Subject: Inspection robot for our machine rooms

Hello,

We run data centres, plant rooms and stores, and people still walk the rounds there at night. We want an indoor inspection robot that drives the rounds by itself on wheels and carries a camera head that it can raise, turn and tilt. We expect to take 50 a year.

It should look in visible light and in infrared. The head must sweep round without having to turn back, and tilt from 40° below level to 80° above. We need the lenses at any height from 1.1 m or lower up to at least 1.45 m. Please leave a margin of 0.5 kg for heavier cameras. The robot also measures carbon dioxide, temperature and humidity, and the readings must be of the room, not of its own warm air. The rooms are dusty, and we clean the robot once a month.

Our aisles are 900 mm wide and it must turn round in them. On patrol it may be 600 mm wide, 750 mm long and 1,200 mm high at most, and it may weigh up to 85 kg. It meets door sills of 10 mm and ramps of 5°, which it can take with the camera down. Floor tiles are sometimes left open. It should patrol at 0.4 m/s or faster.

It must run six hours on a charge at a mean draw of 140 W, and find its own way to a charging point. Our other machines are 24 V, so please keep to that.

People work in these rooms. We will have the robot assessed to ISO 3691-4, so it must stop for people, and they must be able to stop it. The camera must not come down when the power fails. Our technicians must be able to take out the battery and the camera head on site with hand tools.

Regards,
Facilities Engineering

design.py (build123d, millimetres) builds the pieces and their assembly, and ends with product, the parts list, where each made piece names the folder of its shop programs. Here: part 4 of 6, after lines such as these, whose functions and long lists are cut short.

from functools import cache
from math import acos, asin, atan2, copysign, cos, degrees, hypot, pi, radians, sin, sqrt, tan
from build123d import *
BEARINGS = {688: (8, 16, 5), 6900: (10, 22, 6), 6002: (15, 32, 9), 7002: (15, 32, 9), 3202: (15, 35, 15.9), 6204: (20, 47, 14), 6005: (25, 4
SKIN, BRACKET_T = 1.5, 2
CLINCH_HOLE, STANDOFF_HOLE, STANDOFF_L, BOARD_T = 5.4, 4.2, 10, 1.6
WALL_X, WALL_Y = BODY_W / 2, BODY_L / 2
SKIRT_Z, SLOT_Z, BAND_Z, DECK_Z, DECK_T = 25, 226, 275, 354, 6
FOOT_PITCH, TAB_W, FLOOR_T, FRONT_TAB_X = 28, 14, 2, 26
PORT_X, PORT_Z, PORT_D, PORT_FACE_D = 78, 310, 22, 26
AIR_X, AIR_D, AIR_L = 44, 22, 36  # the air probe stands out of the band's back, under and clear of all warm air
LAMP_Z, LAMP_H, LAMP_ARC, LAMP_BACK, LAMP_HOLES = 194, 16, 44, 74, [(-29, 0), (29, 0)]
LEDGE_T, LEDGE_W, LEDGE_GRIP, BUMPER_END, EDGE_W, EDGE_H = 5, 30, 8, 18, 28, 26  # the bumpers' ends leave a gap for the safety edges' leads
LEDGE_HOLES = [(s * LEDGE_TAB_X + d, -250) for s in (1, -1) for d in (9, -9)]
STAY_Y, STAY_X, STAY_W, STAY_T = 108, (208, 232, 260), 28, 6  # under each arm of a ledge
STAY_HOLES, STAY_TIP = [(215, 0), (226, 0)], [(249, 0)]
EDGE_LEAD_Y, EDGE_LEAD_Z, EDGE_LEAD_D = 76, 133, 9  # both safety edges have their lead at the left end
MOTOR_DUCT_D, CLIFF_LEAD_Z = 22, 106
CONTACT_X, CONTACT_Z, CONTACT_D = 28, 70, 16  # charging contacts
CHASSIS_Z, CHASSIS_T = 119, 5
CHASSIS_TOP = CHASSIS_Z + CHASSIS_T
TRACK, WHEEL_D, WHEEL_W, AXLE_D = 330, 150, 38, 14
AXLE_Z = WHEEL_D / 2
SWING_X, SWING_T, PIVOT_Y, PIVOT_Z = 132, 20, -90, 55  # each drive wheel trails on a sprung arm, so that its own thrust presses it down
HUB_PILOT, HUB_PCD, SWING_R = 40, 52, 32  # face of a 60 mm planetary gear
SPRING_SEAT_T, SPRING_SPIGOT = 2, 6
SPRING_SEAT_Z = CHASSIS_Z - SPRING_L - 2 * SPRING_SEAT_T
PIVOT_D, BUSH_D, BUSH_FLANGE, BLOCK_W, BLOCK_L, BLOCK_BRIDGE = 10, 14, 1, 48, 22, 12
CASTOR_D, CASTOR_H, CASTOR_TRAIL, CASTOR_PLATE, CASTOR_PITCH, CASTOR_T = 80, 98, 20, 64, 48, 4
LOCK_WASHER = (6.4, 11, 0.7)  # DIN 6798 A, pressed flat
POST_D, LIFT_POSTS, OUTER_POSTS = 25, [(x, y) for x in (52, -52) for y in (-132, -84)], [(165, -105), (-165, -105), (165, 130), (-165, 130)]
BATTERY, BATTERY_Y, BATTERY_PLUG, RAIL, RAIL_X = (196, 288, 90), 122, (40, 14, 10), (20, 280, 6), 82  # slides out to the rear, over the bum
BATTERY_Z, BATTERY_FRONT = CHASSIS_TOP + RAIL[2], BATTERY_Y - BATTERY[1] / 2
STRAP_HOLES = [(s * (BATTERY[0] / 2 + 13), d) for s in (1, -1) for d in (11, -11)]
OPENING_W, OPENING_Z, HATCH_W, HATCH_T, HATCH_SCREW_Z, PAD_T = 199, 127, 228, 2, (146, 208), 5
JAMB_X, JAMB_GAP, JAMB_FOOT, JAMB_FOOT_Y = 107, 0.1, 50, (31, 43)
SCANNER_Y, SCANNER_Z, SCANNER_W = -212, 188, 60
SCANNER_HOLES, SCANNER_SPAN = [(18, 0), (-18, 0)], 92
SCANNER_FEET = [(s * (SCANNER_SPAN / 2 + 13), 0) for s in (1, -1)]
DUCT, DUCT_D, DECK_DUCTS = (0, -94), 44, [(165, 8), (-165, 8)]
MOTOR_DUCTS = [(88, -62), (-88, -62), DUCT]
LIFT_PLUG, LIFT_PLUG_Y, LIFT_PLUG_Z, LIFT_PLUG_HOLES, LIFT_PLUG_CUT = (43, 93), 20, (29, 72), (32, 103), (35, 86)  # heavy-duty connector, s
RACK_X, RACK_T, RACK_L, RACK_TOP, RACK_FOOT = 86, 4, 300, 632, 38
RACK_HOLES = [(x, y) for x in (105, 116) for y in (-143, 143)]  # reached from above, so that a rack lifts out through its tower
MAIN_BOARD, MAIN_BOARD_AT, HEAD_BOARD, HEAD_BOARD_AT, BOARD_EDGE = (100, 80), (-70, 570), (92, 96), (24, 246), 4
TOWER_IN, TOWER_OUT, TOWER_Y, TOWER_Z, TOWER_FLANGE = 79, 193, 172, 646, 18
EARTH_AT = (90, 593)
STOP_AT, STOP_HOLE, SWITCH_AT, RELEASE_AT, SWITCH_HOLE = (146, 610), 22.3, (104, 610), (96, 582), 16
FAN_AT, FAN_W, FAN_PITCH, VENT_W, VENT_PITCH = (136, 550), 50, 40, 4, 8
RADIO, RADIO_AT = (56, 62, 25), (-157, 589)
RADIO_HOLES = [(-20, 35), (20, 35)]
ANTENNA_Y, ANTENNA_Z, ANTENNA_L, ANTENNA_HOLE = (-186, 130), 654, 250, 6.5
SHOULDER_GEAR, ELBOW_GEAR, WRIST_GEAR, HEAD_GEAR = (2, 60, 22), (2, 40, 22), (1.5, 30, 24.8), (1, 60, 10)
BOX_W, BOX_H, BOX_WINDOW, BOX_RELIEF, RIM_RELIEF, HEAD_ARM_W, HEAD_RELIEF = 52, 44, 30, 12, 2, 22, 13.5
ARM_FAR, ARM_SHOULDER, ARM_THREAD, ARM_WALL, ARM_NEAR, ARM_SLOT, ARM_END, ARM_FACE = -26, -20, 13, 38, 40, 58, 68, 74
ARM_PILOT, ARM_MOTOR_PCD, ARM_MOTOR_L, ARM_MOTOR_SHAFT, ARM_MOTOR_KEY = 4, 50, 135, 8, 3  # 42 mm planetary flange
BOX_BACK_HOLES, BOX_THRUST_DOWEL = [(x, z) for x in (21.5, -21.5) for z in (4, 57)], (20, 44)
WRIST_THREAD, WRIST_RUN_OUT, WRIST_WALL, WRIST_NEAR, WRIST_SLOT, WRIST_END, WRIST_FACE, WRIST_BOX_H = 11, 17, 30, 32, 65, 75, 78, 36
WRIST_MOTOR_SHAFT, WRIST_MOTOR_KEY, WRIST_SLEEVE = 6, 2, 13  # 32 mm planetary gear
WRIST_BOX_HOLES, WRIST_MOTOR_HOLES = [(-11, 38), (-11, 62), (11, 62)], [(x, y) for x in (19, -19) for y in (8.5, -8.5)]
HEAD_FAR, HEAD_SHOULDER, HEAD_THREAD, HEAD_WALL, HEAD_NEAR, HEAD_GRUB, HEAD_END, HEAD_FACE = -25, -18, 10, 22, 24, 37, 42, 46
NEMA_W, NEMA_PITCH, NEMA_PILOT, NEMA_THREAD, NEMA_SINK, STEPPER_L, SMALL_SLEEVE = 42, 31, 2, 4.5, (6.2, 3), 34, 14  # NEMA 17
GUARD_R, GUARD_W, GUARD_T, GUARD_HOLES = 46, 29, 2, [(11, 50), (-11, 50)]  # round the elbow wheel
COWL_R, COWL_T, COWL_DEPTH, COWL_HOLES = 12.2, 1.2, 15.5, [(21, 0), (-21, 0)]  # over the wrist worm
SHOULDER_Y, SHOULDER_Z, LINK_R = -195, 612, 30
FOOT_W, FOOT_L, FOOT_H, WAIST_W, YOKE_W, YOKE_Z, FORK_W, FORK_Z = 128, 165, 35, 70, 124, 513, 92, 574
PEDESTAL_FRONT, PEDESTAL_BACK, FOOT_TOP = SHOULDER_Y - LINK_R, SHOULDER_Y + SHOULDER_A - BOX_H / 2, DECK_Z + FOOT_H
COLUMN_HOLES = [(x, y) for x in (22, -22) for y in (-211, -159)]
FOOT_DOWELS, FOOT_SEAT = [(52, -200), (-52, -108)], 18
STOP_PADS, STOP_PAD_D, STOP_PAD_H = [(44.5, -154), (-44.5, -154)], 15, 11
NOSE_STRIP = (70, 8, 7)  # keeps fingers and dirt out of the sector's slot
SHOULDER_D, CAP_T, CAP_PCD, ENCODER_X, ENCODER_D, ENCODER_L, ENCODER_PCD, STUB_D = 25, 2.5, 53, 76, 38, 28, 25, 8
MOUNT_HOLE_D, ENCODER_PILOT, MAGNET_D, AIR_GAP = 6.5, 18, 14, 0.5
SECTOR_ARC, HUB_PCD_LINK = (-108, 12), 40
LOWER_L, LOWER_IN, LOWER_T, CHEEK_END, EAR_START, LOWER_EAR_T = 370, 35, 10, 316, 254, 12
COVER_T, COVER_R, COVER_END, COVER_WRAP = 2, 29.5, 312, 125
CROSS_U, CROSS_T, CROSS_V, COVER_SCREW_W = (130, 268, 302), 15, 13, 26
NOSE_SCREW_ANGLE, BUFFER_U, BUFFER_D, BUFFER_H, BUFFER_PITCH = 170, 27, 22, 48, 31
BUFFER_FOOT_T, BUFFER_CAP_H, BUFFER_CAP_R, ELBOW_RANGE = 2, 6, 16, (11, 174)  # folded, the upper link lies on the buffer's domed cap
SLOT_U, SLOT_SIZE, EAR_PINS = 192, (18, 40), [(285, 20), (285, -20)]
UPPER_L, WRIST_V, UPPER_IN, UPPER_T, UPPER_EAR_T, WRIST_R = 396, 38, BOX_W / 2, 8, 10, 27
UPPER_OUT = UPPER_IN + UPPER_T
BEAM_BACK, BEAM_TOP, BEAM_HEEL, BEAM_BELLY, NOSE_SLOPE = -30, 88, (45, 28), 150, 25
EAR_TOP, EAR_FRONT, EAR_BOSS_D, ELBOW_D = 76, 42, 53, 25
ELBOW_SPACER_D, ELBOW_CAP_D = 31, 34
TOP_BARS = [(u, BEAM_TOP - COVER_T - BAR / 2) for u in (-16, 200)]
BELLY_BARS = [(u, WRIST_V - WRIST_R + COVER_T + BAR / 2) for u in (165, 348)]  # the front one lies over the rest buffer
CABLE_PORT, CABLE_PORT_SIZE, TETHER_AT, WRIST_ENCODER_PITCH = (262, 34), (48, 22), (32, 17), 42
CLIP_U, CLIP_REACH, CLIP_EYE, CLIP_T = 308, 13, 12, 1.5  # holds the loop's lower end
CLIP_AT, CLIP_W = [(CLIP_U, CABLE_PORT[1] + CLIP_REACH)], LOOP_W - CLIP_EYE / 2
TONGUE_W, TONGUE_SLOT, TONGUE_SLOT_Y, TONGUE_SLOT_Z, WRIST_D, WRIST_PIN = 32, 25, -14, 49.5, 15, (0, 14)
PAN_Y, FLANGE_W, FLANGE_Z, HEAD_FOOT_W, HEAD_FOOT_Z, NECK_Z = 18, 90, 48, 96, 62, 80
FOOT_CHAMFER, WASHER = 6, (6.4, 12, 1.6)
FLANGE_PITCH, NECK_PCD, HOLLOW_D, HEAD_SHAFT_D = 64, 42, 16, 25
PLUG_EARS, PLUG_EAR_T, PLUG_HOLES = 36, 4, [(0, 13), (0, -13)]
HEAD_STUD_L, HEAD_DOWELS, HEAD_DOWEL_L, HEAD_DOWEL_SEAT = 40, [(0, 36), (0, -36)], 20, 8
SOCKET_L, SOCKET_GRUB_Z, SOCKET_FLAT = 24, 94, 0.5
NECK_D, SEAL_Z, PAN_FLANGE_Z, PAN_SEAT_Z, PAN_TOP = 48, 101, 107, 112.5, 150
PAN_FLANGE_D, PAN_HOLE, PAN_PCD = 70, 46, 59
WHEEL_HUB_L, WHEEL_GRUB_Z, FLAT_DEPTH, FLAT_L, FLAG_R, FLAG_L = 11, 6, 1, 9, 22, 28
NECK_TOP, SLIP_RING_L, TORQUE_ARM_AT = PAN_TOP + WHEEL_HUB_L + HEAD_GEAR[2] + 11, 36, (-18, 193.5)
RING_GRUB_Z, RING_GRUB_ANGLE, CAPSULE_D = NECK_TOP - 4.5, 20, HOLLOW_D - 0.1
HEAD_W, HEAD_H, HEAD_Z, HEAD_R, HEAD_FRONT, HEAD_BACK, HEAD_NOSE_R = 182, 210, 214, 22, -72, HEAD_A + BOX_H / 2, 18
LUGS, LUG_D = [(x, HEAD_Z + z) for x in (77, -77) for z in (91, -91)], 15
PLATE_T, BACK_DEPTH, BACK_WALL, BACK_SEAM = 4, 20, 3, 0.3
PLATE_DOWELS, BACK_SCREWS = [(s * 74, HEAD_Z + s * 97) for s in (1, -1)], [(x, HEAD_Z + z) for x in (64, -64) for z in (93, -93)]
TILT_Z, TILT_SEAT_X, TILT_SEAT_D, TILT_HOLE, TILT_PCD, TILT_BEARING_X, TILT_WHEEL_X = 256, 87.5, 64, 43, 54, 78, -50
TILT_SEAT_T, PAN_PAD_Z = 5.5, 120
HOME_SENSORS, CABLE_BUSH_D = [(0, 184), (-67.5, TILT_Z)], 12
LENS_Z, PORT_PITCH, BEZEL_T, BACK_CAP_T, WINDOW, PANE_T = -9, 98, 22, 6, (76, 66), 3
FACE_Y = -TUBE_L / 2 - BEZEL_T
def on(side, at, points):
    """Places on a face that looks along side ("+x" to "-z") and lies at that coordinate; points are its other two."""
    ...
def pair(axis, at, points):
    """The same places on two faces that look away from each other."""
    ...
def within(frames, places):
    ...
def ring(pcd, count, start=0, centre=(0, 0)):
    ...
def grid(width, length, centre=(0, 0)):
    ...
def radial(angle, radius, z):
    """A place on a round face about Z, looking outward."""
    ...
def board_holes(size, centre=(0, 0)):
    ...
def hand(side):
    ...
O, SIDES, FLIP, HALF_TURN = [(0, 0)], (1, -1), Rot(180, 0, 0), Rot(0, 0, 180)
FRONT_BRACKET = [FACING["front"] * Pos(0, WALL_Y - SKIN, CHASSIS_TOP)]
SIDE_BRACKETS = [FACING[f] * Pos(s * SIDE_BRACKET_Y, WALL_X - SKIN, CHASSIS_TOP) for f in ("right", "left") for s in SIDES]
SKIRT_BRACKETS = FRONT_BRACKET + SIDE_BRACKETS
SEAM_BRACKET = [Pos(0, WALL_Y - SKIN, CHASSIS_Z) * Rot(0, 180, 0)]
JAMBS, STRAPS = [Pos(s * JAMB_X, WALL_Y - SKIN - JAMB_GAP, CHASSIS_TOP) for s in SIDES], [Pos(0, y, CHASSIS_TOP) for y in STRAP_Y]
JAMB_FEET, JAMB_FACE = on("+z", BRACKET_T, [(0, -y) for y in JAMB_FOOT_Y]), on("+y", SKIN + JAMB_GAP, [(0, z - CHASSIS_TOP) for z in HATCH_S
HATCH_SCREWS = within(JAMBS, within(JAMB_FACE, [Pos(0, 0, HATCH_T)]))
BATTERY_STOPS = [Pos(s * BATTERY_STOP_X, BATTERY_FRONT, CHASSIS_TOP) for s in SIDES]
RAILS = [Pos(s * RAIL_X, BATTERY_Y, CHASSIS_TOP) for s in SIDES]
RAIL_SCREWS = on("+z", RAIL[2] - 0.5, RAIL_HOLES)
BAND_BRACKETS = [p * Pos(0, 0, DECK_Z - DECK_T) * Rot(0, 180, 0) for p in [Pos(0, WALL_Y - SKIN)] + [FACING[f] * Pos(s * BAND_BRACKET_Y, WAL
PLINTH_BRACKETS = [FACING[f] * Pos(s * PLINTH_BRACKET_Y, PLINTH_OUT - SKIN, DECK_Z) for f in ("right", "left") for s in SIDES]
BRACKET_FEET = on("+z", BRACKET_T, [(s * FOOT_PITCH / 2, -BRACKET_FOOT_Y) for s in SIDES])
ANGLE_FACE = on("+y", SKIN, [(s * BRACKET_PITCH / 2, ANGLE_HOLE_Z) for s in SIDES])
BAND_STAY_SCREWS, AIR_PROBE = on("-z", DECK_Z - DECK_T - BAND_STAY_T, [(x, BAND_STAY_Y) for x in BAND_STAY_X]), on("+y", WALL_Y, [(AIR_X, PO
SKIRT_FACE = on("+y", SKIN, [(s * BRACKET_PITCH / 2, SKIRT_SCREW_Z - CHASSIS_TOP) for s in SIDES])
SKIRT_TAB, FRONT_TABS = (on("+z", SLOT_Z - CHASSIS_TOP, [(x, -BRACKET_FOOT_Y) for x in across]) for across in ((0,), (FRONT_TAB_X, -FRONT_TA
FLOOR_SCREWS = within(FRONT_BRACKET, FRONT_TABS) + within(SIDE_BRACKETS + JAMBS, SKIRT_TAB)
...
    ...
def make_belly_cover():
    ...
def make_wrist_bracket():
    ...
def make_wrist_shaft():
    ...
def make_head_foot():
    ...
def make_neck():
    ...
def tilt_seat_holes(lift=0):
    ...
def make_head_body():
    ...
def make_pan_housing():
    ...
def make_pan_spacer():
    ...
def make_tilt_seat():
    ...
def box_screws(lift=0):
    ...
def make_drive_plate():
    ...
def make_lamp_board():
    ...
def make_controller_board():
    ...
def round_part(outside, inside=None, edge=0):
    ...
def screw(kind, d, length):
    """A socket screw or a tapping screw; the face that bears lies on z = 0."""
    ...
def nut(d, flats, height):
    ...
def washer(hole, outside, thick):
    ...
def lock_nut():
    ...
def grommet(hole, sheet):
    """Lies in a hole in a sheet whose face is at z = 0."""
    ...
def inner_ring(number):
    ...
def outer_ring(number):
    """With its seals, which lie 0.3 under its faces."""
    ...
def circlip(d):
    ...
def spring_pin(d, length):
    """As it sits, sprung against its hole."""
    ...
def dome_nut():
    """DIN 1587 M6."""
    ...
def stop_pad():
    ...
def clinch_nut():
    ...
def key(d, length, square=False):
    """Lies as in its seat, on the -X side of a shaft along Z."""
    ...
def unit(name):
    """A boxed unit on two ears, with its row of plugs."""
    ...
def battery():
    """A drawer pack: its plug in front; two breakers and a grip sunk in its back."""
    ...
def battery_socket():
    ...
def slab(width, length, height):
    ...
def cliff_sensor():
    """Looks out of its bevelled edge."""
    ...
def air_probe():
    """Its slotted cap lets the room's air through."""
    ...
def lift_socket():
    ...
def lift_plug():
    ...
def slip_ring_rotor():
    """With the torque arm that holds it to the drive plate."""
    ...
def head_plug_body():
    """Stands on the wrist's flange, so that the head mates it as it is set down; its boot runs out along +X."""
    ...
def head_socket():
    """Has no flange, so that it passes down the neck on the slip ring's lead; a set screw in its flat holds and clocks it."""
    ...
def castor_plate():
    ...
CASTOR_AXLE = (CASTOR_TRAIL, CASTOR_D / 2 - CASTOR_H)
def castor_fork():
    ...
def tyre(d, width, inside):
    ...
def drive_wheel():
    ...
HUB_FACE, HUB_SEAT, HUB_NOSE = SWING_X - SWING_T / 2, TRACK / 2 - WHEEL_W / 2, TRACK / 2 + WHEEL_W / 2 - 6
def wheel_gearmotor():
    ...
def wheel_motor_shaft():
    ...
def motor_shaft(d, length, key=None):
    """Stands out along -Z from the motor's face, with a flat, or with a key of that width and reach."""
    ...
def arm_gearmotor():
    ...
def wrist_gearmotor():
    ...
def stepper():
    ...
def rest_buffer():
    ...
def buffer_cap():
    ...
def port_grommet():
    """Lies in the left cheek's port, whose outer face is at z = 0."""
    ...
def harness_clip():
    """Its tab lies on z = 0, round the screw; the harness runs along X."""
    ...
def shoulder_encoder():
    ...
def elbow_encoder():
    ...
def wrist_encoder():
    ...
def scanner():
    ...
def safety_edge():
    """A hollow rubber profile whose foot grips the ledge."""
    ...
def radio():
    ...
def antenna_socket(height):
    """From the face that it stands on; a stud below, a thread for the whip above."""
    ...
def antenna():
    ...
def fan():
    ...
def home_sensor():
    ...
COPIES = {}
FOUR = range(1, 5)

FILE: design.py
SWINGS, WHEELS = ["swing right", "swing left"], ["wheel right", "wheel left"]
ARM_STATORS, ARM_ROTORS, HEAD_ROTORS = ["base", "upper"], ["shoulder worm", "elbow worm"], ["pan worm", "tilt worm"]
PIVOTS = [Pos(s * SWING_X, PIVOT_Y, PIVOT_Z) for s in SIDES]
CONTACTS = [(s * CONTACT_X, CONTACT_Z) for s in SIDES]
EARTHS = [(s * EARTH_AT[0], EARTH_AT[1]) for s in SIDES]
RADIO_PLACE, RADIO_TOP = on("-y", -TOWER_Y, [RADIO_AT])[0], RADIO_AT[1] + RADIO[1] / 2
ENCODER_MOUNT = on("-x", -YOKE_W / 2, [(SHOULDER_Y, SHOULDER_Z)])[0]
ENCODER_PLACE = ENCODER_MOUNT * Pos(0, 0, ENCODER_X - YOKE_W / 2)
WRIST_STACK = (WRIST_NEAR, WRIST_NEAR + BEARINGS[7002][2] + WRIST_SLEEVE)
WRIST_ENCODER_PLACE = UPPER * Pos(UPPER_L, WRIST_V, UPPER_OUT)
HUBS = [TILT_AXLE, TILT_AXLE * FLIP]
PANE = on("-y", FACE_Y + PANE_T, [(0, LENS_Z)])[0]
LIFT_SOCKET = Pos(0, LIFT_PLUG_Y, DECK_Z)
PANEL_SWITCHES = tower_back(1, [SWITCH_AT]) + tower_back(-1, [SWITCH_AT]) + tower_back(1, [RELEASE_AT])


def behind(places, grip):
    """Places of nuts, behind that much sheet."""
    return [p * Pos(0, 0, -grip) * FLIP for p in places]


def spots(name):
    return [at for n, at in CHASSIS_UNITS + RACK_UNITS[1] + RACK_UNITS[-1] if n == name]


def place(name, body, piece, places):
    """The copies of a piece, noted for the bodies and the order; body is one name, or one for each copy."""
    COPIES[name] = list(zip([body] * len(places) if isinstance(body, str) else body, places, strict=True))
    return [at * piece for at in places]


if __name__ == "__main__":
    assembly = Compound(children=[
        # ---- Base
        *place("Chassis plate", "base", deburred(make_chassis_plate(), CHASSIS_T), [Pos()]),  # Chassis plate
        *place("Castor block", "base", make_castor_block(), CASTORS),  # Castor block
        *place("Castor plate", "base", castor_plate(), CASTORS),  # Castor plate
        *place("Castor fork", [f"castor {k}" for k in FOUR], castor_fork(), CASTORS),  # Castor fork
        *place("Castor wheel", [f"castor wheel {k}" for k in FOUR], tyre(CASTOR_D, 26, 10.1), within(CASTORS, on("+x", 0, [CASTOR_AXLE]))),  # Castor wheel
        *place("Castor screw", "base", screw("ISO7380", 6, 30), within(CASTORS, on("-z", -CASTOR_T - LOCK_WASHER[2], CASTOR_HOLES))),  # Castor screw
        *place("Castor washer", "base", washer(*LOCK_WASHER), within(CASTORS, on("-z", -CASTOR_T, CASTOR_HOLES))),  # Castor washer
        *place("Pivot block", "base", make_pivot_block(), [Pos(s * SWING_X, PIVOT_Y, CHASSIS_Z) * turn for s, turn in zip(SIDES, (Pos(), HALF_TURN))]),  # Pivot block
        *place("Pivot block screw", "base", screw("ISO7380", 6, 16), on("+z", CHASSIS_TOP, PIVOT_HOLES)),  # Pivot block screw
        *place("Swing arm", SWINGS, make_swing_arm(), [Pos(s * SWING_X, 0, AXLE_Z) * Plane.YZ.location for s in SIDES]),  # Swing arm
        *place("Pivot bush", [b for b in SWINGS for _ in SIDES], round_part((-9, BUSH_D, 0, 19, BUSH_FLANGE), (-9, PIVOT_D + 0.03, BUSH_FLANGE)), within(PIVOTS, pair("x", SWING_T / 2, O))),  # Pivot bush
        *place("Pivot pin", "base", make_pivot_pin(), [on(hand(-s), s * SWING_X, [(PIVOT_Y, PIVOT_Z)])[0] for s in SIDES]),  # Pivot pin
        *place("Pivot circlip", "base", circlip(10), [on(hand(-s), s * (SWING_X - BLOCK_W / 2 - 0.3), [(PIVOT_Y, PIVOT_Z)])[0] for s in SIDES]),  # Pivot circlip
        *place("Spring seat", [*SWINGS, "base", "base"], make_spring_seat(), SPRING_SEATS),  # Spring seat
        *place("Spring seat screw", [*SWINGS, "base", "base"], screw("ISO7380", 4, 12), within(SPRING_SEATS, [Pos(0, 0, SPRING_SPIGOT)])),  # Spring seat screw
        *place("Wheel spring", "base", make_wheel_spring(), on("+z", SPRING_SEAT_Z + SPRING_SEAT_T, SPRINGS)),  # Wheel spring
        *place("Droop stop", "base", stop_pad(), on("-z", CHASSIS_Z, DROOP_STOPS)),  # Droop stop
        *place("Chassis grommet", "base", grommet(MOTOR_DUCT_D, CHASSIS_T), on("+z", CHASSIS_TOP, MOTOR_DUCTS)),  # Chassis grommet
        *place("Wheel gearmotor", SWINGS, wheel_gearmotor(), AXLES),  # Wheel gearmotor
        *place("Wheel motor shaft", WHEELS, wheel_motor_shaft(), AXLES),  # Wheel motor shaft
        *place("Wheel motor screw", [b for b in SWINGS for _ in FOUR], screw("ISO7380", 5, 30), within(AXLES, on("+z", HUB_FACE + SWING_T, ring(HUB_PCD, 4, 45)))),  # Wheel motor screw
        *place("Drive wheel", WHEELS, drive_wheel(), within(AXLES, [Pos(0, 0, TRACK / 2)])),  # Drive wheel
        *place("Wheel washer", WHEELS, round_part((0, 22, 2), (0, 5.5, 2)), within(AXLES, [Pos(0, 0, HUB_NOSE)])),  # Wheel washer
        *place("Wheel screw, thread lock", WHEELS, screw("ISO7380", 5, 12), within(AXLES, [Pos(0, 0, HUB_NOSE + 2)])),  # Wheel screw, thread lock
        *place("Post", "base", make_post(), on("+z", CHASSIS_TOP, LIFT_POSTS + OUTER_POSTS)),  # Post
        *place("Post screw", "base", screw("ISO4762", 8, 20), on("-z", CHASSIS_Z, LIFT_POSTS + OUTER_POSTS)),  # Post screw
        *place("Front bracket", "base", make_front_bracket(), FRONT_BRACKET),  # Front bracket
        *place("Front clinch nut", "base", clinch_nut(), within(FRONT_BRACKET, behind(SKIRT_FACE, SKIN + BRACKET_T) + behind(FRONT_TABS, FLOOR_T + BRACKET_T))),  # Front clinch nut
        *place("Skirt bracket", "base", make_skirt_bracket(), SIDE_BRACKETS),  # Skirt bracket
        *place("Hatch jamb", "base", make_hatch_jamb(), JAMBS),  # Hatch jamb
        *place("Angle bracket", "base", make_angle_bracket(), BATTERY_STOPS + BAND_BRACKETS + PLINTH_BRACKETS + SEAM_BRACKET),  # Angle bracket
        *place("Skirt clinch nut", "base", clinch_nut(), within(SIDE_BRACKETS, behind(SKIRT_FACE, SKIN + BRACKET_T) + behind(SKIRT_TAB, FLOOR_T + BRACKET_T)) + within(JAMBS, behind(JAMB_FACE, SKIN + JAMB_GAP + BRACKET_T) + behind(SKIRT_TAB, FLOOR_T + BRACKET_T))),  # Skirt clinch nut
        *place("Angle clinch nut", "base", clinch_nut(), within(BAND_BRACKETS + PLINTH_BRACKETS + SEAM_BRACKET, behind(ANGLE_FACE, SKIN + BRACKET_T))),  # Angle clinch nut
        *place("Chassis bracket screw", "base", screw("ISO7380", 4, 6), within(SKIRT_BRACKETS + BATTERY_STOPS + SEAM_BRACKET, BRACKET_FEET) + within(JAMBS, JAMB_FEET)),  # Chassis bracket screw
        *place("Battery rail", "base", make_battery_rail(), RAILS),  # Battery rail
        *place("Rail screw", "base", screw("ISO10642", 4, 10), within(RAILS, RAIL_SCREWS)),  # Rail screw
        *place("Battery socket", "base", battery_socket(), spots("Battery socket")),  # Battery socket
        *place("Battery", "base", battery(), [Pos(0, BATTERY_Y, BATTERY_Z)]),  # Battery
        *place("Battery hatch", "base", make_battery_hatch(), [Pos()]),  # Battery hatch
        *place("Battery pad", "base", slab(BATTERY[0] - 20, 40, PAD_T), on("-y", WALL_Y, [(0, BATTERY_Z + 26)])),  # Battery pad
        *place("Hatch screw", "base", screw("ISO7380", 4, 8), HATCH_SCREWS),  # Hatch screw
        *place("Battery strap", "base", make_battery_strap(), STRAPS),  # Battery strap
        *place("Strap screw", "base", screw("ISO7380", 4, 6), within(STRAPS, on("+z", BRACKET_T, STRAP_HOLES))),  # Strap screw
        *place("Scanner bracket", "base", make_scanner_bracket(), [Pos(0, SCANNER_Y, CHASSIS_TOP)]),  # Scanner bracket
        *place("Laser scanner", "base", scanner(), [Pos(0, SCANNER_Y, SCANNER_Z)]),  # Laser scanner
        *place("Scanner screw", "base", screw("ISO7380", 4, 8), within(Pos(0, SCANNER_Y), on("-z", SCANNER_Z - BRACKET_T, SCANNER_HOLES))),  # Scanner screw
        *place("Scanner foot screw", "base", screw("ISO7380", 4, 6), within(Pos(0, SCANNER_Y, CHASSIS_TOP), on("+z", BRACKET_T, SCANNER_FEET))),  # Scanner foot screw
        *place("Servo driver", "base", unit("Servo driver"), spots("Servo driver")),  # Servo driver
        *place("Chassis unit screw", "base", screw("ISO7380", 4, 6), unit_screws(CHASSIS_UNITS)),  # Chassis unit screw
        *place("Skirt right", "base", deburred(make_skirt(1), SKIN), [Pos()]),  # Skirt right
        *place("Skirt left", "base", deburred(make_skirt(-1), SKIN), [Pos()]),  # Skirt left
        *place("Skirt grommet", "base", grommet(EDGE_LEAD_D, SKIN), SKIRT_GROMMETS),  # Skirt grommet
        *place("Skirt screw", "base", screw("ISO7380", 4, 6), within(SKIRT_BRACKETS, SKIRT_FACE) + within(SEAM_BRACKET, ANGLE_FACE)),  # Skirt screw
        *place("Lamp lens", "base", make_lamp_lens(), LAMPS),  # Lamp lens
        *place("Lamp board", "base", make_lamp_board(), within(LAMPS, on("+x", LAMP_BACK - BOARD_T, O))),  # Lamp board
        *place("Lamp screw", "base", screw("TAPPING", 2.9, 9.5), within(LAMPS, on("-x", LAMP_BACK - BOARD_T, LAMP_HOLES))),  # Lamp screw
        *place("Charging contact", "base", round_part((-20, CONTACT_D, 0, 30, 4, 22, 8), edge=0.5), on("+y", WALL_Y, CONTACTS)),  # Charging contact
        *place("Contact nut", "base", nut(CONTACT_D, 21, 4), on("-y", WALL_Y - SKIN, CONTACTS)),  # Contact nut
        *place("Ledge stay", "base", make_ledge_stay(), STAYS),  # Ledge stay
        *place("Stay screw", "base", screw("ISO7380", 5, 16), within(STAYS, on("-z", -LEDGE_T - STAY_T, STAY_HOLES))),  # Stay screw
        *place("Stay tip screw", "base", screw("ISO7380", 4, 10), within(STAYS, on("-z", -LEDGE_T - STAY_T, STAY_TIP))),  # Stay tip screw
        *place("Bumper ledge", "base", make_bumper_ledge(), [Pos(), HALF_TURN]),  # Bumper ledge
        *place("Safety edge", "base", safety_edge(), [turn * Pos(0, 0, CHASSIS_Z - LEDGE_T / 2) for turn in (Pos(), HALF_TURN)]),  # Safety edge
        *place("Ledge screw", "base", screw("ISO7380", 5, 10), within([Pos(), HALF_TURN], on("-z", CHASSIS_Z - LEDGE_T, LEDGE_HOLES))),  # Ledge screw
        *place("Cliff sensor", "base", cliff_sensor(), CLIFFS),  # Cliff sensor
        *place("Cliff sensor screw", "base", screw("ISO7380", 4, 6), unit_screws(CLIFF_UNITS)),  # Cliff sensor screw
        *place("Slot floor", "base", deburred(make_slot_floor(), FLOOR_T), [Pos()]),  # Slot floor
        *place("Slot floor screw", "base", screw("ISO7380", 4, 6), FLOOR_SCREWS),  # Slot floor screw
        *place("Slot floor grommet", "base", grommet(DUCT_D, FLOOR_T), on("+z", SLOT_Z, [DUCT])),  # Slot floor grommet
        *place("Deck", "base", deburred(make_deck(), DECK_T), [Pos()]),  # Deck
        *place("Deck grommet", "base", grommet(DUCT_D, DECK_T), on("+z", DECK_Z, DECK_DUCTS)),  # Deck grommet
        *place("Band", "base", deburred(make_band(), SKIN), [Pos()]),  # Band
        *place("Band stay", "base", make_band_stay(), [Pos()]),  # Band stay
        *place("Band stay screw", "base", screw("ISO7380", 4, 8), BAND_STAY_SCREWS),  # Band stay screw
        *place("Band bracket screw", "base", screw("ISO7380", 4, 8), within(BAND_BRACKETS, BRACKET_FEET)),  # Band bracket screw
        *place("Band screw", "base", screw("ISO7380", 4, 6), within(BAND_BRACKETS, ANGLE_FACE)),  # Band screw
        *place("Ultrasonic sensor", "base", round_part((-24, PORT_D - 1, -4, PORT_D + 1.5, -SKIN, PORT_D, 0, PORT_FACE_D, 2), (-24, 0, 1.2, 16, 2), 0.5), pair("y", WALL_Y, [(s * PORT_X, PORT_Z) for s in SIDES])),  # Ultrasonic sensor
        *place("Air sensor", "base", air_probe(), AIR_PROBE),  # Air sensor
        *place("Air sensor nut", "base", nut(AIR_D, 27, 5), behind(AIR_PROBE, SKIN)),  # Air sensor nut
        *place("Deck screw", "base", screw("ISO4762", 8, 20), on("+z", DECK_Z, OUTER_POSTS)),  # Deck screw
        *place("Lift socket", "base", lift_socket(), [LIFT_SOCKET]),  # Lift socket
        *place("Lift socket screw", "base", screw("ISO7380", 4, 10), within(LIFT_SOCKET, on("+z", 4, grid(*LIFT_PLUG_HOLES)))),  # Lift socket screw
        *place("Lift plug", "base", lift_plug(), [LIFT_SOCKET]),  # Lift plug
        # ---- Housings and electronics
        *place("Rack right", "base", make_rack(1), [Pos()]),  # Rack right
        *place("Rack left", "base", make_rack(-1), [Pos()]),  # Rack left
        *place("Rack screw", "base", screw("ISO7380", 4, 10), on("+z", DECK_Z + RACK_T, [(s * x, y) for s in SIDES for x, y in RACK_HOLES])),  # Rack screw
        *place("Computer", "base", unit("Computer"), spots("Computer")),  # Computer
        *place("Ethernet switch", "base", unit("Ethernet switch"), spots("Ethernet switch")),  # Ethernet switch
        *place("Converter 12 V", "base", unit("Converter 12 V"), spots("Converter 12 V")),  # Converter 12 V
        *place("Contactor", "base", unit("Contactor"), spots("Contactor")),  # Contactor
        *place("Precharge fuse", "base", unit("Precharge fuse"), spots("Precharge fuse")),  # Precharge fuse
        *place("Precharge relay", "base", unit("Precharge relay"), spots("Precharge relay")),  # Precharge relay
        *place("Precharge resistor", "base", unit("Precharge resistor"), spots("Precharge resistor")),  # Precharge resistor
        *place("Fuse box", "base", unit("Fuse box"), spots("Fuse box")),  # Fuse box
        *place("Inertial sensor", "base", unit("Inertial sensor"), spots("Inertial sensor")),  # Inertial sensor
        *place("Safety controller", "base", unit("Safety controller"), spots("Safety controller")),  # Safety controller
        *place("Rack unit screw", "base", screw("ISO7380", 4, 6), unit_screws(RACK_UNITS[1] + RACK_UNITS[-1])),  # Rack unit screw
        *place("Controller standoff", "base", round_part((0, STANDOFF_HOLE, STANDOFF_L), (0, 3, STANDOFF_L)), on("+x", RACK_X, board_holes(MAIN_BOARD, MAIN_BOARD_AT))),  # Controller standoff
        *place("Controller board", "base", make_controller_board(), on("+x", RACK_X + STANDOFF_L, [MAIN_BOARD_AT])),  # Controller board
        *place("Controller screw", "base", screw("ISO4762", 3, 8), on("+x", RACK_X + STANDOFF_L + BOARD_T, board_holes(MAIN_BOARD, MAIN_BOARD_AT))),  # Controller screw
        *place("Plinth bracket screw", "base", screw("ISO7380", 4, 8), within(PLINTH_BRACKETS, BRACKET_FEET)),  # Plinth bracket screw
        *place("Plinth wall", "base", deburred(make_plinth_wall(), SKIN), [Pos(), HALF_TURN]),  # Plinth wall
        *place("Plinth side", "base", deburred(make_plinth_side(), SKIN), [Pos(), HALF_TURN]),  # Plinth side
        *place("Plinth top", "base", deburred(make_plinth_top(), SKIN), [Pos(), HALF_TURN]),  # Plinth top
        *place("Plinth screw", "base", screw("ISO7380", 4, 6), within(PLINTH_BRACKETS, ANGLE_FACE)),  # Plinth screw
        *place("Tower frame right", "base", deburred(make_tower_frame(1), SKIN), [Pos()]),  # Tower frame right
        *place("Tower frame left", "base", deburred(make_tower_frame(-1), SKIN), [Pos()]),  # Tower frame left
        *place("Tower clinch nut", "base", clinch_nut(), [p * FLIP for s in SIDES for p in lid_places(s, 2 * SKIN)]),  # Tower clinch nut
        *place("Tower cover right", "base", deburred(make_tower_cover(1), SKIN), [Pos()]),  # Tower cover right
        *place("Tower cover left", "base", deburred(make_tower_cover(-1), SKIN), [Pos()]),  # Tower cover left
        *place("Tower screw", "base", screw("ISO7380", 4, 6), lid_places(1) + lid_places(-1)),  # Tower screw
        *place("Bonding nut", "base", nut(3, 5.5, 2.4), on("+y", SKIN - TOWER_Y, EARTHS)),  # Bonding nut
        *place("Bonding screw", "base", screw("ISO7380", 3, 8), on("-y", -TOWER_Y, EARTHS)),  # Bonding screw
        *place("Stop button", "base", round_part((-36, 22, 0, 29, 8, 20, 14, 40, 26), edge=1.5), [tower_back(s, [STOP_AT])[0] for s in SIDES]),  # Stop button
        *place("Stop button nut", "base", nut(22, 27, 5), [tower_back(s, [STOP_AT])[0] * Pos(0, 0, -SKIN) * FLIP for s in SIDES]),  # Stop button nut
        *place("Main switch", "base", round_part((-20, SWITCH_HOLE, 0, 19, 3, 12, 9), edge=0.5), PANEL_SWITCHES[:1]),  # Main switch
        *place("Reset button", "base", round_part((-20, SWITCH_HOLE, 0, 19, 2, 12, 4), edge=0.5), PANEL_SWITCHES[1:2]),  # Reset button
        *place("Brake release button", "base", round_part((-20, SWITCH_HOLE, 0, 19, 2, 12, 5), edge=0.5), PANEL_SWITCHES[2:]),  # Brake release button
        *place("Switch nut", "base", nut(SWITCH_HOLE, 21, 4), behind(PANEL_SWITCHES, SKIN)),  # Switch nut
        *place("Fan", "base", fan(), [tower_back(s, [FAN_AT])[0] * Pos(0, 0, -SKIN - 10) for s in SIDES]),  # Fan
        *place("Fan screw", "base", screw("ISO7380", 3, 8), [p for s in SIDES for p in tower_back(s, grid(FAN_PITCH, FAN_PITCH, FAN_AT))]),  # Fan screw
        *place("Radio", "base", radio(), [RADIO_PLACE]),  # Radio
        *place("Radio screw", "base", screw("TAPPING", 2.9, 6.5), within(RADIO_PLACE, on("+z", 2, RADIO_HOLES))),  # Radio screw
        *place("Antenna riser", "base", antenna_socket(ANTENNA_Z - RADIO_TOP), [Pos(RADIO_AT[0], ANTENNA_Y[0], RADIO_TOP)]),  # Antenna riser
        *place("Antenna socket", "base", antenna_socket(ANTENNA_Z - TOWER_Z), [Pos(RADIO_AT[0], ANTENNA_Y[1], TOWER_Z)]),  # Antenna socket
        *place("Antenna nut", "base", nut(6, 10, 3.2), on("-z", TOWER_Z - SKIN, [(RADIO_AT[0], ANTENNA_Y[1])])),  # Antenna nut
        *place("Antenna", "base", antenna(), on("+z", ANTENNA_Z, [(RADIO_AT[0], y) for y in ANTENNA_Y])),  # Antenna
        # ---- Pedestal and shoulder
        *place("Pedestal foot", "base", make_pedestal_foot(), [Pos()]),  # Pedestal foot
        *place("Pedestal", "base", make_pedestal(), [Pos()]),  # Pedestal
        *place("Column screw", "base", screw("ISO4762", 8, 35), on("-z", FOOT_TOP - FOOT_SEAT, COLUMN_HOLES)),  # Column screw
        *place("Foot dowel", "base", round_part((0, 6, 16), edge=0.4), on("+z", DECK_Z - DECK_T, FOOT_DOWELS)),  # Foot dowel
        *place("Foot screw", "base", screw("ISO4762", 8, 40), on("+z", DECK_Z + FOOT_SEAT, LIFT_POSTS)),  # Foot screw
        *place("Shoulder stop", "base", stop_pad(), on("+z", FORK_Z, STOP_PADS)),  # Shoulder stop
        *place("Nose strip", "base", slab(*NOSE_STRIP), [Pos(0, PEDESTAL_FRONT + NOSE_STRIP[1] / 2, FORK_Z)]),  # Nose strip
        *place("Shoulder shaft", "lower", make_shoulder_shaft(), [LOWER]),  # Shoulder shaft
        *place("Shoulder key", "lower", key(SHOULDER_D, SHOULDER_GEAR[2]), [LOWER]),  # Shoulder key
        *place("Shoulder shim", "lower", make_shoulder_shim(), within(LOWER, pair("z", LOWER_IN + LOWER_T, O))),  # Shoulder shim
        *place("Shoulder bearing outer", "base", outer_ring(6204), within(LOWER, pair("z", YOKE_W / 2 - 1 - BEARINGS[6204][2], O))),  # Shoulder bearing outer
        *place("Shoulder bearing inner", "lower", inner_ring(6204), within(LOWER, pair("z", YOKE_W / 2 - 1 - BEARINGS[6204][2], O))),  # Shoulder bearing inner
        *place("Shoulder cap", "base", make_shoulder_cap(), on("+x", YOKE_W / 2, [(SHOULDER_Y, SHOULDER_Z)])),  # Shoulder cap
        *place("Encoder mount", "base", make_encoder_mount(), [ENCODER_MOUNT]),  # Encoder mount
        *place("Shoulder cap screw", "base", screw("ISO7380", 3, 8), shoulder_cap_holes(1, CAP_T) + shoulder_cap_holes(-1, CAP_T)),  # Shoulder cap screw
        *place("Shoulder encoder", "base", shoulder_encoder(), [ENCODER_PLACE]),  # Shoulder encoder
        *place("Shoulder encoder hub", "lower", round_part((0, MAGNET_D, 18), (0, STUB_D + 0.04, 18)), [ENCODER_PLACE]),  # Shoulder encoder hub
        *place("Encoder screw", "base", screw("ISO4762", 3, 8), within(ENCODER_PLACE, on("-z", -3, ring(ENCODER_PCD, 3)))),  # Encoder screw
        *place("Arm worm box", ARM_STATORS, make_arm_worm_box(), ARM_BOXES),  # Arm worm box
        *place("Arm worm", ARM_ROTORS, make_arm_worm(), ARM_WORMS),  # Arm worm
        *place("Arm thrust bearing outer", ARM_STATORS, outer_ring(3202), within(ARM_WORMS, [Pos(0, 0, ARM_NEAR)])),  # Arm thrust bearing outer
        *place("Arm thrust bearing inner", ARM_ROTORS, inner_ring(3202), within(ARM_WORMS, [Pos(0, 0, ARM_NEAR)])),  # Arm thrust bearing inner
        *place("Arm tail bearing outer", ARM_STATORS, outer_ring(6900), within(ARM_WORMS, on("-z", ARM_SHOULDER, O))),  # Arm tail bearing outer
        *place("Arm tail bearing inner", ARM_ROTORS, inner_ring(6900), within(ARM_WORMS, on("-z", ARM_SHOULDER, O))),  # Arm tail bearing inner
        *place("Arm worm nut", ARM_ROTORS, lock_nut(), within(ARM_WORMS, [Pos(0, 0, ARM_NEAR + BEARINGS[3202][2])])),  # Arm worm nut
        *place("Arm sleeve", ARM_STATORS, make_arm_sleeve(), within(ARM_WORMS, [Pos(0, 0, ARM_NEAR + BEARINGS[3202][2])])),  # Arm sleeve
        *place("Arm gearmotor", ARM_STATORS, arm_gearmotor(), within(ARM_BOXES, [Pos(0, 0, ARM_FACE)])),  # Arm gearmotor
        *place("Arm motor shaft", ARM_ROTORS, motor_shaft(ARM_MOTOR_SHAFT, 21, (ARM_MOTOR_KEY, ARM_FACE - ARM_SLOT)), within(ARM_WORMS, [Pos(0, 0, ARM_FACE)])),  # Arm motor shaft
        *place("Arm motor screw", [b for b in ARM_STATORS for _ in FOUR], screw("ISO4762", 3, 12), within(ARM_BOXES, on("+z", ARM_FACE + 6, ring(ARM_MOTOR_PCD, 4, 45)))),  # Arm motor screw
        *place("Shoulder box dowel", "base", round_part((0, 6, 16), edge=0.4), within(ARM_BOXES[0], on("+y", -BOX_H / 2 - 8, [BOX_THRUST_DOWEL]))),  # Shoulder box dowel
        *place("Shoulder box screw", "base", screw("ISO4762", 5, 55), within(ARM_BOXES[0], on("+y", BOX_H / 2, BOX_BACK_HOLES))),  # Shoulder box screw
        *place("Shoulder gaiter", "base", shoulder_gaiter(), [LOWER]),  # Shoulder gaiter
        # ---- Lower link
        *place("Shoulder sector", "lower", shoulder_sector(), [LOWER]),  # Shoulder sector
        *place("Shoulder hub", "lower", make_shoulder_hub(), within(LOWER, on("+z", SHOULDER_GEAR[2] / 2, O) + on("+z", -LOWER_IN, O))),  # Shoulder hub
        *place("Lower cheek", "lower", make_lower_cheek(), within(LOWER, pair("z", LOWER_IN, O))),  # Lower cheek

        *place("Cross piece", "lower", make_cross_piece(), within(LOWER, [Pos(u, 0, 0) for u in CROSS_U])),  # Cross piece
        *place("Sector screw", "lower", screw("ISO10642", 5, 40), within(LOWER, pair("z", LOWER_IN + LOWER_T, ring(HUB_PCD_LINK, 3)))),  # Sector screw
        *place("Sector pin", "lower", spring_pin(6, 2 * (LOWER_IN + LOWER_T)), within(LOWER, on("+z", 0, SECTOR_PINS))),  # Sector pin
        *place("Lower cheek screw", "lower", screw("ISO10642", 5, 20), within(LOWER, pair("z", LOWER_IN + LOWER_T, CROSS_HOLES[:2]))),  # Lower cheek screw
        *place("Lower cover", "lower", make_lower_cover(), [LOWER]),  # Lower cover
        *place("Lower cover screw", "lower", screw("ISO7380", 4, 8), within(LOWER, on("+y", COVER_R, COVER_HOLES) + nose_screws())),  # Lower cover screw
        *place("Rest buffer", "lower", rest_buffer(), within(LOWER, on("+y", COVER_R, [(BUFFER_U, 0)]))),  # Rest buffer
        *place("Rest buffer plate", "lower", buffer_cap(), within(LOWER, on("+y", COVER_R + BUFFER_H - BUFFER_CAP_H, [(BUFFER_U, 0)]))),  # Rest buffer plate
        *place("Buffer screw", "lower", screw("ISO7380", 3, 12), within(LOWER, on("+y", COVER_R + BUFFER_FOOT_T, BUFFER_HOLES))),  # Buffer screw
        *place("Lower ear", "lower", make_lower_ear(), within(ELBOW, pair("z", LOWER_IN + LOWER_T, O))),  # Lower ear
        *place("Lower ear screw", "lower", screw("ISO10642", 5, 35), within(LOWER, pair("z", ELBOW_END, CROSS_HOLES[2:]))),  # Lower ear screw
        *place("Lower ear pin", "lower", spring_pin(6, ELBOW_END - LOWER_IN), within(LOWER, pair("z", (LOWER_IN + ELBOW_END) / 2, EAR_PINS))),  # Lower ear pin
        *place("Elbow shaft", "lower", make_elbow_shaft(), [ELBOW]),  # Elbow shaft
        *place("Elbow wheel", "lower", elbow_wheel(), [ELBOW]),  # Elbow wheel
        *place("Elbow wheel key", "lower", key(ELBOW_D, ELBOW_KEYS[0][1], square=True), [ELBOW, ELBOW * HALF_TURN]),  # Elbow wheel key
        *place("Elbow ear key", "lower", key(ELBOW_D, ELBOW_KEYS[1][1], square=True), within(ELBOW, [Pos(0, 0, w) * turn for w, _ in ELBOW_KEYS[1:] for turn in (Pos(), HALF_TURN)])),  # Elbow ear key
        *place("Elbow spacer", "lower", make_elbow_spacer(), within(ELBOW, on("+z", ELBOW_GEAR[2] / 2, O))),  # Elbow spacer
        *place("Elbow encoder hub", "lower", sleeve(ELBOW_SPACER_D, ELBOW_D, ELBOW_BEARING_W - ELBOW_GEAR[2] / 2), within(ELBOW, on("-z", -ELBOW_GEAR[2] / 2, O))),  # Elbow encoder hub
        *place("Elbow shim", "lower", round_part((0, 35, 1), (0, ELBOW_D + 0.1, 1)), within(ELBOW, pair("z", UPPER_OUT + UPPER_EAR_T, O))),  # Elbow shim
        *place("Elbow cap", "lower", make_elbow_cap(), within(ELBOW, pair("z", ELBOW_END, O))),  # Elbow cap
        *place("Elbow cap screw, thread lock", "lower", screw("ISO10642", 6, 16), within(ELBOW, pair("z", ELBOW_END + 5, O))),  # Elbow cap screw, thread lock
        # ---- Upper link
        *place("Elbow bearing outer", "upper", outer_ring(6005), within(UPPER, pair("z", ELBOW_BEARING_W, O))),  # Elbow bearing outer
        *place("Elbow bearing inner", "lower", inner_ring(6005), within(UPPER, pair("z", ELBOW_BEARING_W, O))),  # Elbow bearing inner
        *place("Elbow encoder", "upper", elbow_encoder(), [UPPER]),  # Elbow encoder
        *place("Tether screw", "upper", screw("ISO10642", 3, 16), within(UPPER, on("+z", UPPER_OUT + UPPER_EAR_T, [TETHER_AT]))),  # Tether screw
        *place("Elbow guard left", "upper", make_elbow_guard(1), [UPPER]),  # Elbow guard left
        *place("Elbow guard right", "upper", make_elbow_guard(-1), [UPPER]),  # Elbow guard right
        *place("Elbow guard screw", "upper", screw("ISO7380", 3, 6), within(ARM_BOXES[1], on("-y", -BOX_H / 2 - GUARD_T, GUARD_HOLES))),  # Elbow guard screw
        *place("Upper ear left", "upper", make_upper_ear(1), [UPPER]),  # Upper ear left
        *place("Upper ear right", "upper", make_upper_ear(-1), [UPPER]),  # Upper ear right
        *place("Upper ear screw", "upper", screw("ISO10642", 5, 25), within(UPPER, pair("z", UPPER_OUT + UPPER_EAR_T, ELBOW_BOX_HOLES))),  # Upper ear screw
        *place("Upper ear dowel", "upper", round_part((0, 4, 24), edge=0.4), within(UPPER, pair("z", UPPER_OUT + UPPER_EAR_T - 24, ELBOW_DOWELS))),  # Upper ear dowel
        *place("Upper cheek left", "upper", make_upper_cheek(1), [UPPER]),  # Upper cheek left
        *place("Upper cheek right", "upper", make_upper_cheek(-1), [UPPER]),  # Upper cheek right
        *place("Cross bar", "upper", make_cross_bar(), within(UPPER, on("+z", 0, TOP_BARS + BELLY_BARS))),  # Cross bar
        *place("Bar screw", "upper", screw("ISO10642", 4, 16), within(UPPER, pair("z", UPPER_OUT, TOP_BARS + BELLY_BARS))),  # Bar screw
        *place("Top cover", "upper", deburred(make_top_cover(), COVER_T), [UPPER]),  # Top cover
        *place("Belly cover", "upper", make_belly_cover(), [UPPER]),  # Belly cover
        *place("Upper cover screw", "upper", screw("ISO7380", 4, 8), within(UPPER, bar_screws("+y", BEAM_TOP, TOP_BARS) + bar_screws("-y", WRIST_V - WRIST_R, BELLY_BARS))),  # Upper cover screw
        *place("Wrist worm box", "upper", make_wrist_worm_box(), [WRIST_BOX]),  # Wrist worm box
        *place("Wrist box screw", "upper", screw("ISO10642", 4, 16), within(UPPER, pair("z", UPPER_OUT, WRIST_CHEEK_HOLES))),  # Wrist box screw
        *place("Wrist worm", "wrist worm", make_wrist_worm(), [WRIST_WORM]),  # Wrist worm
        *place("Wrist worm bearing outer", "upper", outer_ring(7002), within(WRIST_WORM, [Pos(0, 0, z) for z in WRIST_STACK])),  # Wrist worm bearing outer
        *place("Wrist worm bearing inner", "wrist worm", inner_ring(7002), within(WRIST_WORM, [Pos(0, 0, z) for z in WRIST_STACK])),  # Wrist worm bearing inner
        *place("Wrist sleeve", "upper", make_wrist_sleeve(), within(WRIST_WORM, [Pos(0, 0, z + BEARINGS[7002][2]) for z in WRIST_STACK])),  # Wrist sleeve
        *place("Wrist worm nut", "wrist worm", lock_nut(), [WRIST_WORM * Pos(0, 0, WRIST_STACK[1] + BEARINGS[7002][2])]),  # Wrist worm nut
        *place("Wrist hood", "upper", make_wrist_hood(), [WRIST_BOX]),  # Wrist hood
        *place("Wrist hood screw", "upper", screw("ISO7380", 3, 6), within(WRIST_BOX, on("-z", WRIST_WALL - GUARD_T, COWL_HOLES))),  # Wrist hood screw
        *place("Wrist gearmotor", "upper", wrist_gearmotor(), [WRIST_BOX * Pos(0, 0, WRIST_FACE)]),  # Wrist gearmotor
        *place("Wrist motor shaft", "wrist worm", motor_shaft(WRIST_MOTOR_SHAFT, 14, (WRIST_MOTOR_KEY, WRIST_FACE - WRIST_SLOT)), [WRIST_WORM * Pos(0, 0, WRIST_FACE)]),  # Wrist motor shaft
        *place("Wrist motor screw", "upper", screw("ISO4762", 3, 12), within(WRIST_BOX, on("+z", WRIST_FACE + 5, WRIST_MOTOR_HOLES))),  # Wrist motor screw
        *place("Wrist bearing outer", "upper", outer_ring(6002), within(WRIST_AXLE, pair("z", TONGUE_W / 2 + 1, O))),  # Wrist bearing outer
        *place("Wrist bearing inner", "wrist", inner_ring(6002), within(WRIST_AXLE, pair("z", TONGUE_W / 2 + 1, O))),  # Wrist bearing inner
        *place("Wrist encoder", "upper", wrist_encoder(), [WRIST_ENCODER_PLACE]),  # Wrist encoder
        *place("Wrist encoder hub", "wrist", round_part((0.5, MAGNET_D, 8.5), (0.5, STUB_D + 0.04, 8.5)), [WRIST_ENCODER_PLACE]),  # Wrist encoder hub
        *place("Wrist encoder screw", "upper", screw("ISO7380", 3, 8), within(WRIST_ENCODER_PLACE, on("+z", 2, ring(WRIST_ENCODER_PITCH, 2)))),  # Wrist encoder screw
        *place("Port grommet", "upper", port_grommet(), within(UPPER, on("+z", UPPER_OUT, [CABLE_PORT]))),  # Port grommet
        *place("Clip spacer", "upper", washer(4.3, 8, CLIP_W - UPPER_OUT), within(UPPER, on("+z", UPPER_OUT, CLIP_AT))),  # Clip spacer
        *place("Harness clip", "upper", harness_clip(), within(UPPER, on("+z", CLIP_W, CLIP_AT))),  # Harness clip
        *place("Clip screw", "upper", screw("ISO7380", 4, 20), within(UPPER, on("+z", CLIP_W + CLIP_T, CLIP_AT))),  # Clip screw
        # ---- Wrist and neck
        *place("Wrist bracket", "wrist", make_wrist_bracket(), [WRIST]),  # Wrist bracket
        *place("Wrist wheel", "wrist", wrist_wheel(), [WRIST_AXLE]),  # Wrist wheel
        *place("Wrist pin", "wrist", spring_pin(5, TONGUE_W), within(WRIST_AXLE, on("+z", 0, [WRIST_PIN]))),  # Wrist pin
        *place("Wrist shaft", "wrist", make_wrist_shaft(), [WRIST_AXLE]),  # Wrist shaft
        *place("Wrist key", "wrist", key(WRIST_D, TONGUE_W), [WRIST_AXLE]),  # Wrist key
        *place("Wrist shim", "wrist", round_part((0, 21, 1), (0, WRIST_D + 0.1, 1)), within(WRIST_AXLE, pair("z", TONGUE_W / 2, O))),  # Wrist shim
        *place("Head foot", "wrist", make_head_foot(), [NECK]),  # Head foot
        *place("Head foot washer", "wrist", washer(*WASHER), within(NECK, on("+z", NECK_Z, grid(FLANGE_PITCH, FLANGE_PITCH)))),  # Head foot washer
        *place("Head stud", "wrist", screw("ISO4026", 6, HEAD_STUD_L), within(NECK, on("+z", FLANGE_Z + HEAD_STUD_L, grid(FLANGE_PITCH, FLANGE_PITCH)))),  # Head stud
        *place("Head nut", "wrist", dome_nut(), within(NECK, on("+z", NECK_Z + WASHER[2], grid(FLANGE_PITCH, FLANGE_PITCH)))),  # Head nut
        *place("Head dowel", "wrist", round_part((0, 5, HEAD_DOWEL_L), edge=0.5), within(NECK, on("+z", HEAD_FOOT_Z - HEAD_DOWEL_SEAT, HEAD_DOWELS))),  # Head dowel
        *place("Neck", "wrist", make_neck(), [NECK * Rot(0, 0, 90)]),  # Neck
        *place("Neck screw", "wrist", screw("ISO10642", 5, 30), within(NECK, on("-z", HEAD_FOOT_Z, ring(NECK_PCD - 2, 4, 45)))),  # Neck screw
        *place("Neck seal", "wrist", round_part((SEAL_Z, 49, PAN_FLANGE_Z + 0.8), (SEAL_Z, 39, PAN_FLANGE_Z - 1, 44, PAN_FLANGE_Z + 0.8)), [NECK]),  # Neck seal
        *place("Head wheel", ["wrist", "cameras"], make_head_wheel(), HEAD_WHEELS),  # Head wheel
        *place("Head wheel set screw", ["wrist", "cameras"], screw("ISO4026", 5, 8), within(HEAD_WHEELS, [radial(0, HEAD_SHAFT_D / 2 - FLAT_DEPTH + 8, WHEEL_GRUB_Z)])),  # Head wheel set screw
        *place("Home flag", ["wrist", "cameras"], round_part((0, 3, FLAG_L), edge=0.3), within(HEAD_WHEELS, on("+z", WHEEL_HUB_L, [(FLAG_R, 0)]))),  # Home flag
        *place("Neck circlip", "wrist", circlip(25), [NECK * Pos(0, 0, PAN_TOP + WHEEL_HUB_L + HEAD_GEAR[2])]),  # Neck circlip
        *place("Head socket", "wrist", head_socket(), [NECK * Rot(0, 0, 90)]),  # Head socket
        *place("Socket set screw", "wrist", screw("ISO4026", 4, 16), [NECK * radial(90, CAPSULE_D / 2 - SOCKET_FLAT + 16, SOCKET_GRUB_Z)]),  # Socket set screw
        *place("Head plug", "wrist", head_plug_body(), [NECK * CHANNEL]),  # Head plug
        *place("Head plug screw", "wrist", screw("ISO10642", 3, 8), within(NECK * CHANNEL, on("+z", HEAD_FOOT_Z - 0.2, PLUG_HOLES))),  # Head plug screw
        *place("Slip ring", "wrist", round_part((NECK_TOP - SLIP_RING_L, CAPSULE_D, NECK_TOP, 22, NECK_TOP + 2), (NECK_TOP - SLIP_RING_L, 0, NECK_TOP - 4.1, 12.1, NECK_TOP + 2)), [NECK]),  # Slip ring
        *place("Slip ring set screw", "wrist", screw("ISO4026", 3, 4), [NECK * radial(90 + RING_GRUB_ANGLE, CAPSULE_D / 2 + 4, RING_GRUB_Z)]),  # Slip ring set screw
        # ---- Head
        *place("Head body", "head", make_head_body(), [HEAD]),  # Head body
        *place("Pan housing", "head", make_pan_housing(), [HEAD]),  # Pan housing
        *place("Pan housing screw", "head", screw("ISO10642", 4, 12), within(HEAD, on("-z", PAN_FLANGE_Z, ring(PAN_PCD, 6)))),  # Pan housing screw
        *place("Pan bearing outer", "head", outer_ring(6805), within(HEAD, on("-z", PAN_FLANGE_Z + 1 + BEARINGS[6805][2], O) + on("+z", PAN_TOP - BEARINGS[6805][2], O))),  # Pan bearing outer
        *place("Pan bearing inner", "wrist", inner_ring(6805), within(HEAD, on("-z", PAN_FLANGE_Z + 1 + BEARINGS[6805][2], O) + on("+z", PAN_TOP - BEARINGS[6805][2], O))),  # Pan bearing inner
        *place("Pan spacer", "wrist", make_pan_spacer(), [NECK * Pos(0, 0, PAN_FLANGE_Z + 1 + BEARINGS[6805][2])]),  # Pan spacer
        *place("Tilt seat", "head", make_tilt_seat(), within(HEAD, pair("x", TILT_SEAT_X, [(0, TILT_Z)]))),  # Tilt seat
        *place("Tilt seat screw", "head", screw("ISO10642", 3, 10), within(HEAD, tilt_seat_holes(TILT_SEAT_T))),  # Tilt seat screw
        *place("Tilt bearing outer", "head", outer_ring(6805), within(HEAD, pair("x", TILT_BEARING_X, [(0, TILT_Z)]))),  # Tilt bearing outer
        *place("Tilt bearing inner", "cameras", inner_ring(6805), within(HEAD, pair("x", TILT_BEARING_X, [(0, TILT_Z)]))),  # Tilt bearing inner
        *place("Tilt seal", "head", round_part((0, 32.2, 4), (0, HEAD_SHAFT_D - 0.7, 1, 28, 4)), within(HEAD, pair("x", TILT_SEAT_X + TILT_SEAT_T - 4, [(0, TILT_Z)]))),  # Tilt seal
        *place("Drive plate", "head", make_drive_plate(), [HEAD]),  # Drive plate
        *place("Plate dowel", "head", round_part((0, 3, 12), edge=0.3), within(HEAD, on("+y", HEAD_BACK + PLATE_T - 12, PLATE_DOWELS))),  # Plate dowel
        *place("Plate screw", "head", screw("ISO7380", 4, 16), within(HEAD, on("+y", HEAD_BACK + PLATE_T, LUGS))),  # Plate screw
        *place("Slip ring rotor", "head", slip_ring_rotor(), [HEAD]),  # Slip ring rotor
        *place("Torque arm screw", "head", screw("ISO7380", 3, 10), within(HEAD, on("+y", HEAD_BACK + PLATE_T, [TORQUE_ARM_AT]))),  # Torque arm screw
        *place("Head worm box", "head", make_head_worm_box(), HEAD_BOXES),  # Head worm box
        *place("Head box screw", "head", screw("ISO7380", 4, 10), within(HEAD, box_screws(PLATE_T))),  # Head box screw
        *place("Head worm", HEAD_ROTORS, make_head_worm(), HEAD_WORMS),  # Head worm
        *place("Head thrust bearing outer", "head", outer_ring(6900), within(HEAD_WORMS, [Pos(0, 0, HEAD_NEAR)])),  # Head thrust bearing outer
        *place("Head thrust bearing inner", HEAD_ROTORS, inner_ring(6900), within(HEAD_WORMS, [Pos(0, 0, HEAD_NEAR)])),  # Head thrust bearing inner
        *place("Head tail bearing outer", "head", outer_ring(688), within(HEAD_WORMS, on("-z", HEAD_SHOULDER, O))),  # Head tail bearing outer
        *place("Head tail bearing inner", HEAD_ROTORS, inner_ring(688), within(HEAD_WORMS, on("-z", HEAD_SHOULDER, O))),  # Head tail bearing inner
        *place("Head worm circlip", HEAD_ROTORS, circlip(10), within(HEAD_WORMS, [Pos(0, 0, HEAD_NEAR + BEARINGS[6900][2])])),  # Head worm circlip
        *place("Head sleeve", "head", make_small_sleeve(), within(HEAD_WORMS, [Pos(0, 0, HEAD_NEAR + BEARINGS[6900][2])])),  # Head sleeve
        *place("Head worm set screw", HEAD_ROTORS, screw("ISO4026", 3, 3), within(HEAD_WORMS, [radial(0, 2 + 3, HEAD_GRUB)])),  # Head worm set screw
        *place("Stepper", "head", stepper(), within(HEAD_BOXES, [Pos(0, 0, HEAD_FACE)])),  # Stepper
        *place("Stepper shaft", HEAD_ROTORS, motor_shaft(5, 18), within(HEAD_WORMS, [Pos(0, 0, HEAD_FACE)])),  # Stepper shaft
        *place("Stepper screw", "head", screw("ISO4762", 3, 25), within(HEAD_BOXES, on("-z", HEAD_WALL + NEMA_SINK[1], grid(NEMA_PITCH, NEMA_PITCH)))),  # Stepper screw
        *place("Home sensor", "head", home_sensor(), within(HEAD, on("-y", HEAD_BACK, HOME_SENSORS))),  # Home sensor
        *place("Home sensor screw", "head", screw("ISO7380", 3, 10), within(HEAD, on("+y", HEAD_BACK + PLATE_T, HOME_SENSORS))),  # Home sensor screw
        *place("Head standoff", "head", round_part((0, STANDOFF_HOLE, STANDOFF_L), (0, 3, STANDOFF_L)), within(HEAD, on("-y", HEAD_BACK + PLATE_T, board_holes(HEAD_BOARD, HEAD_BOARD_AT)))),  # Head standoff
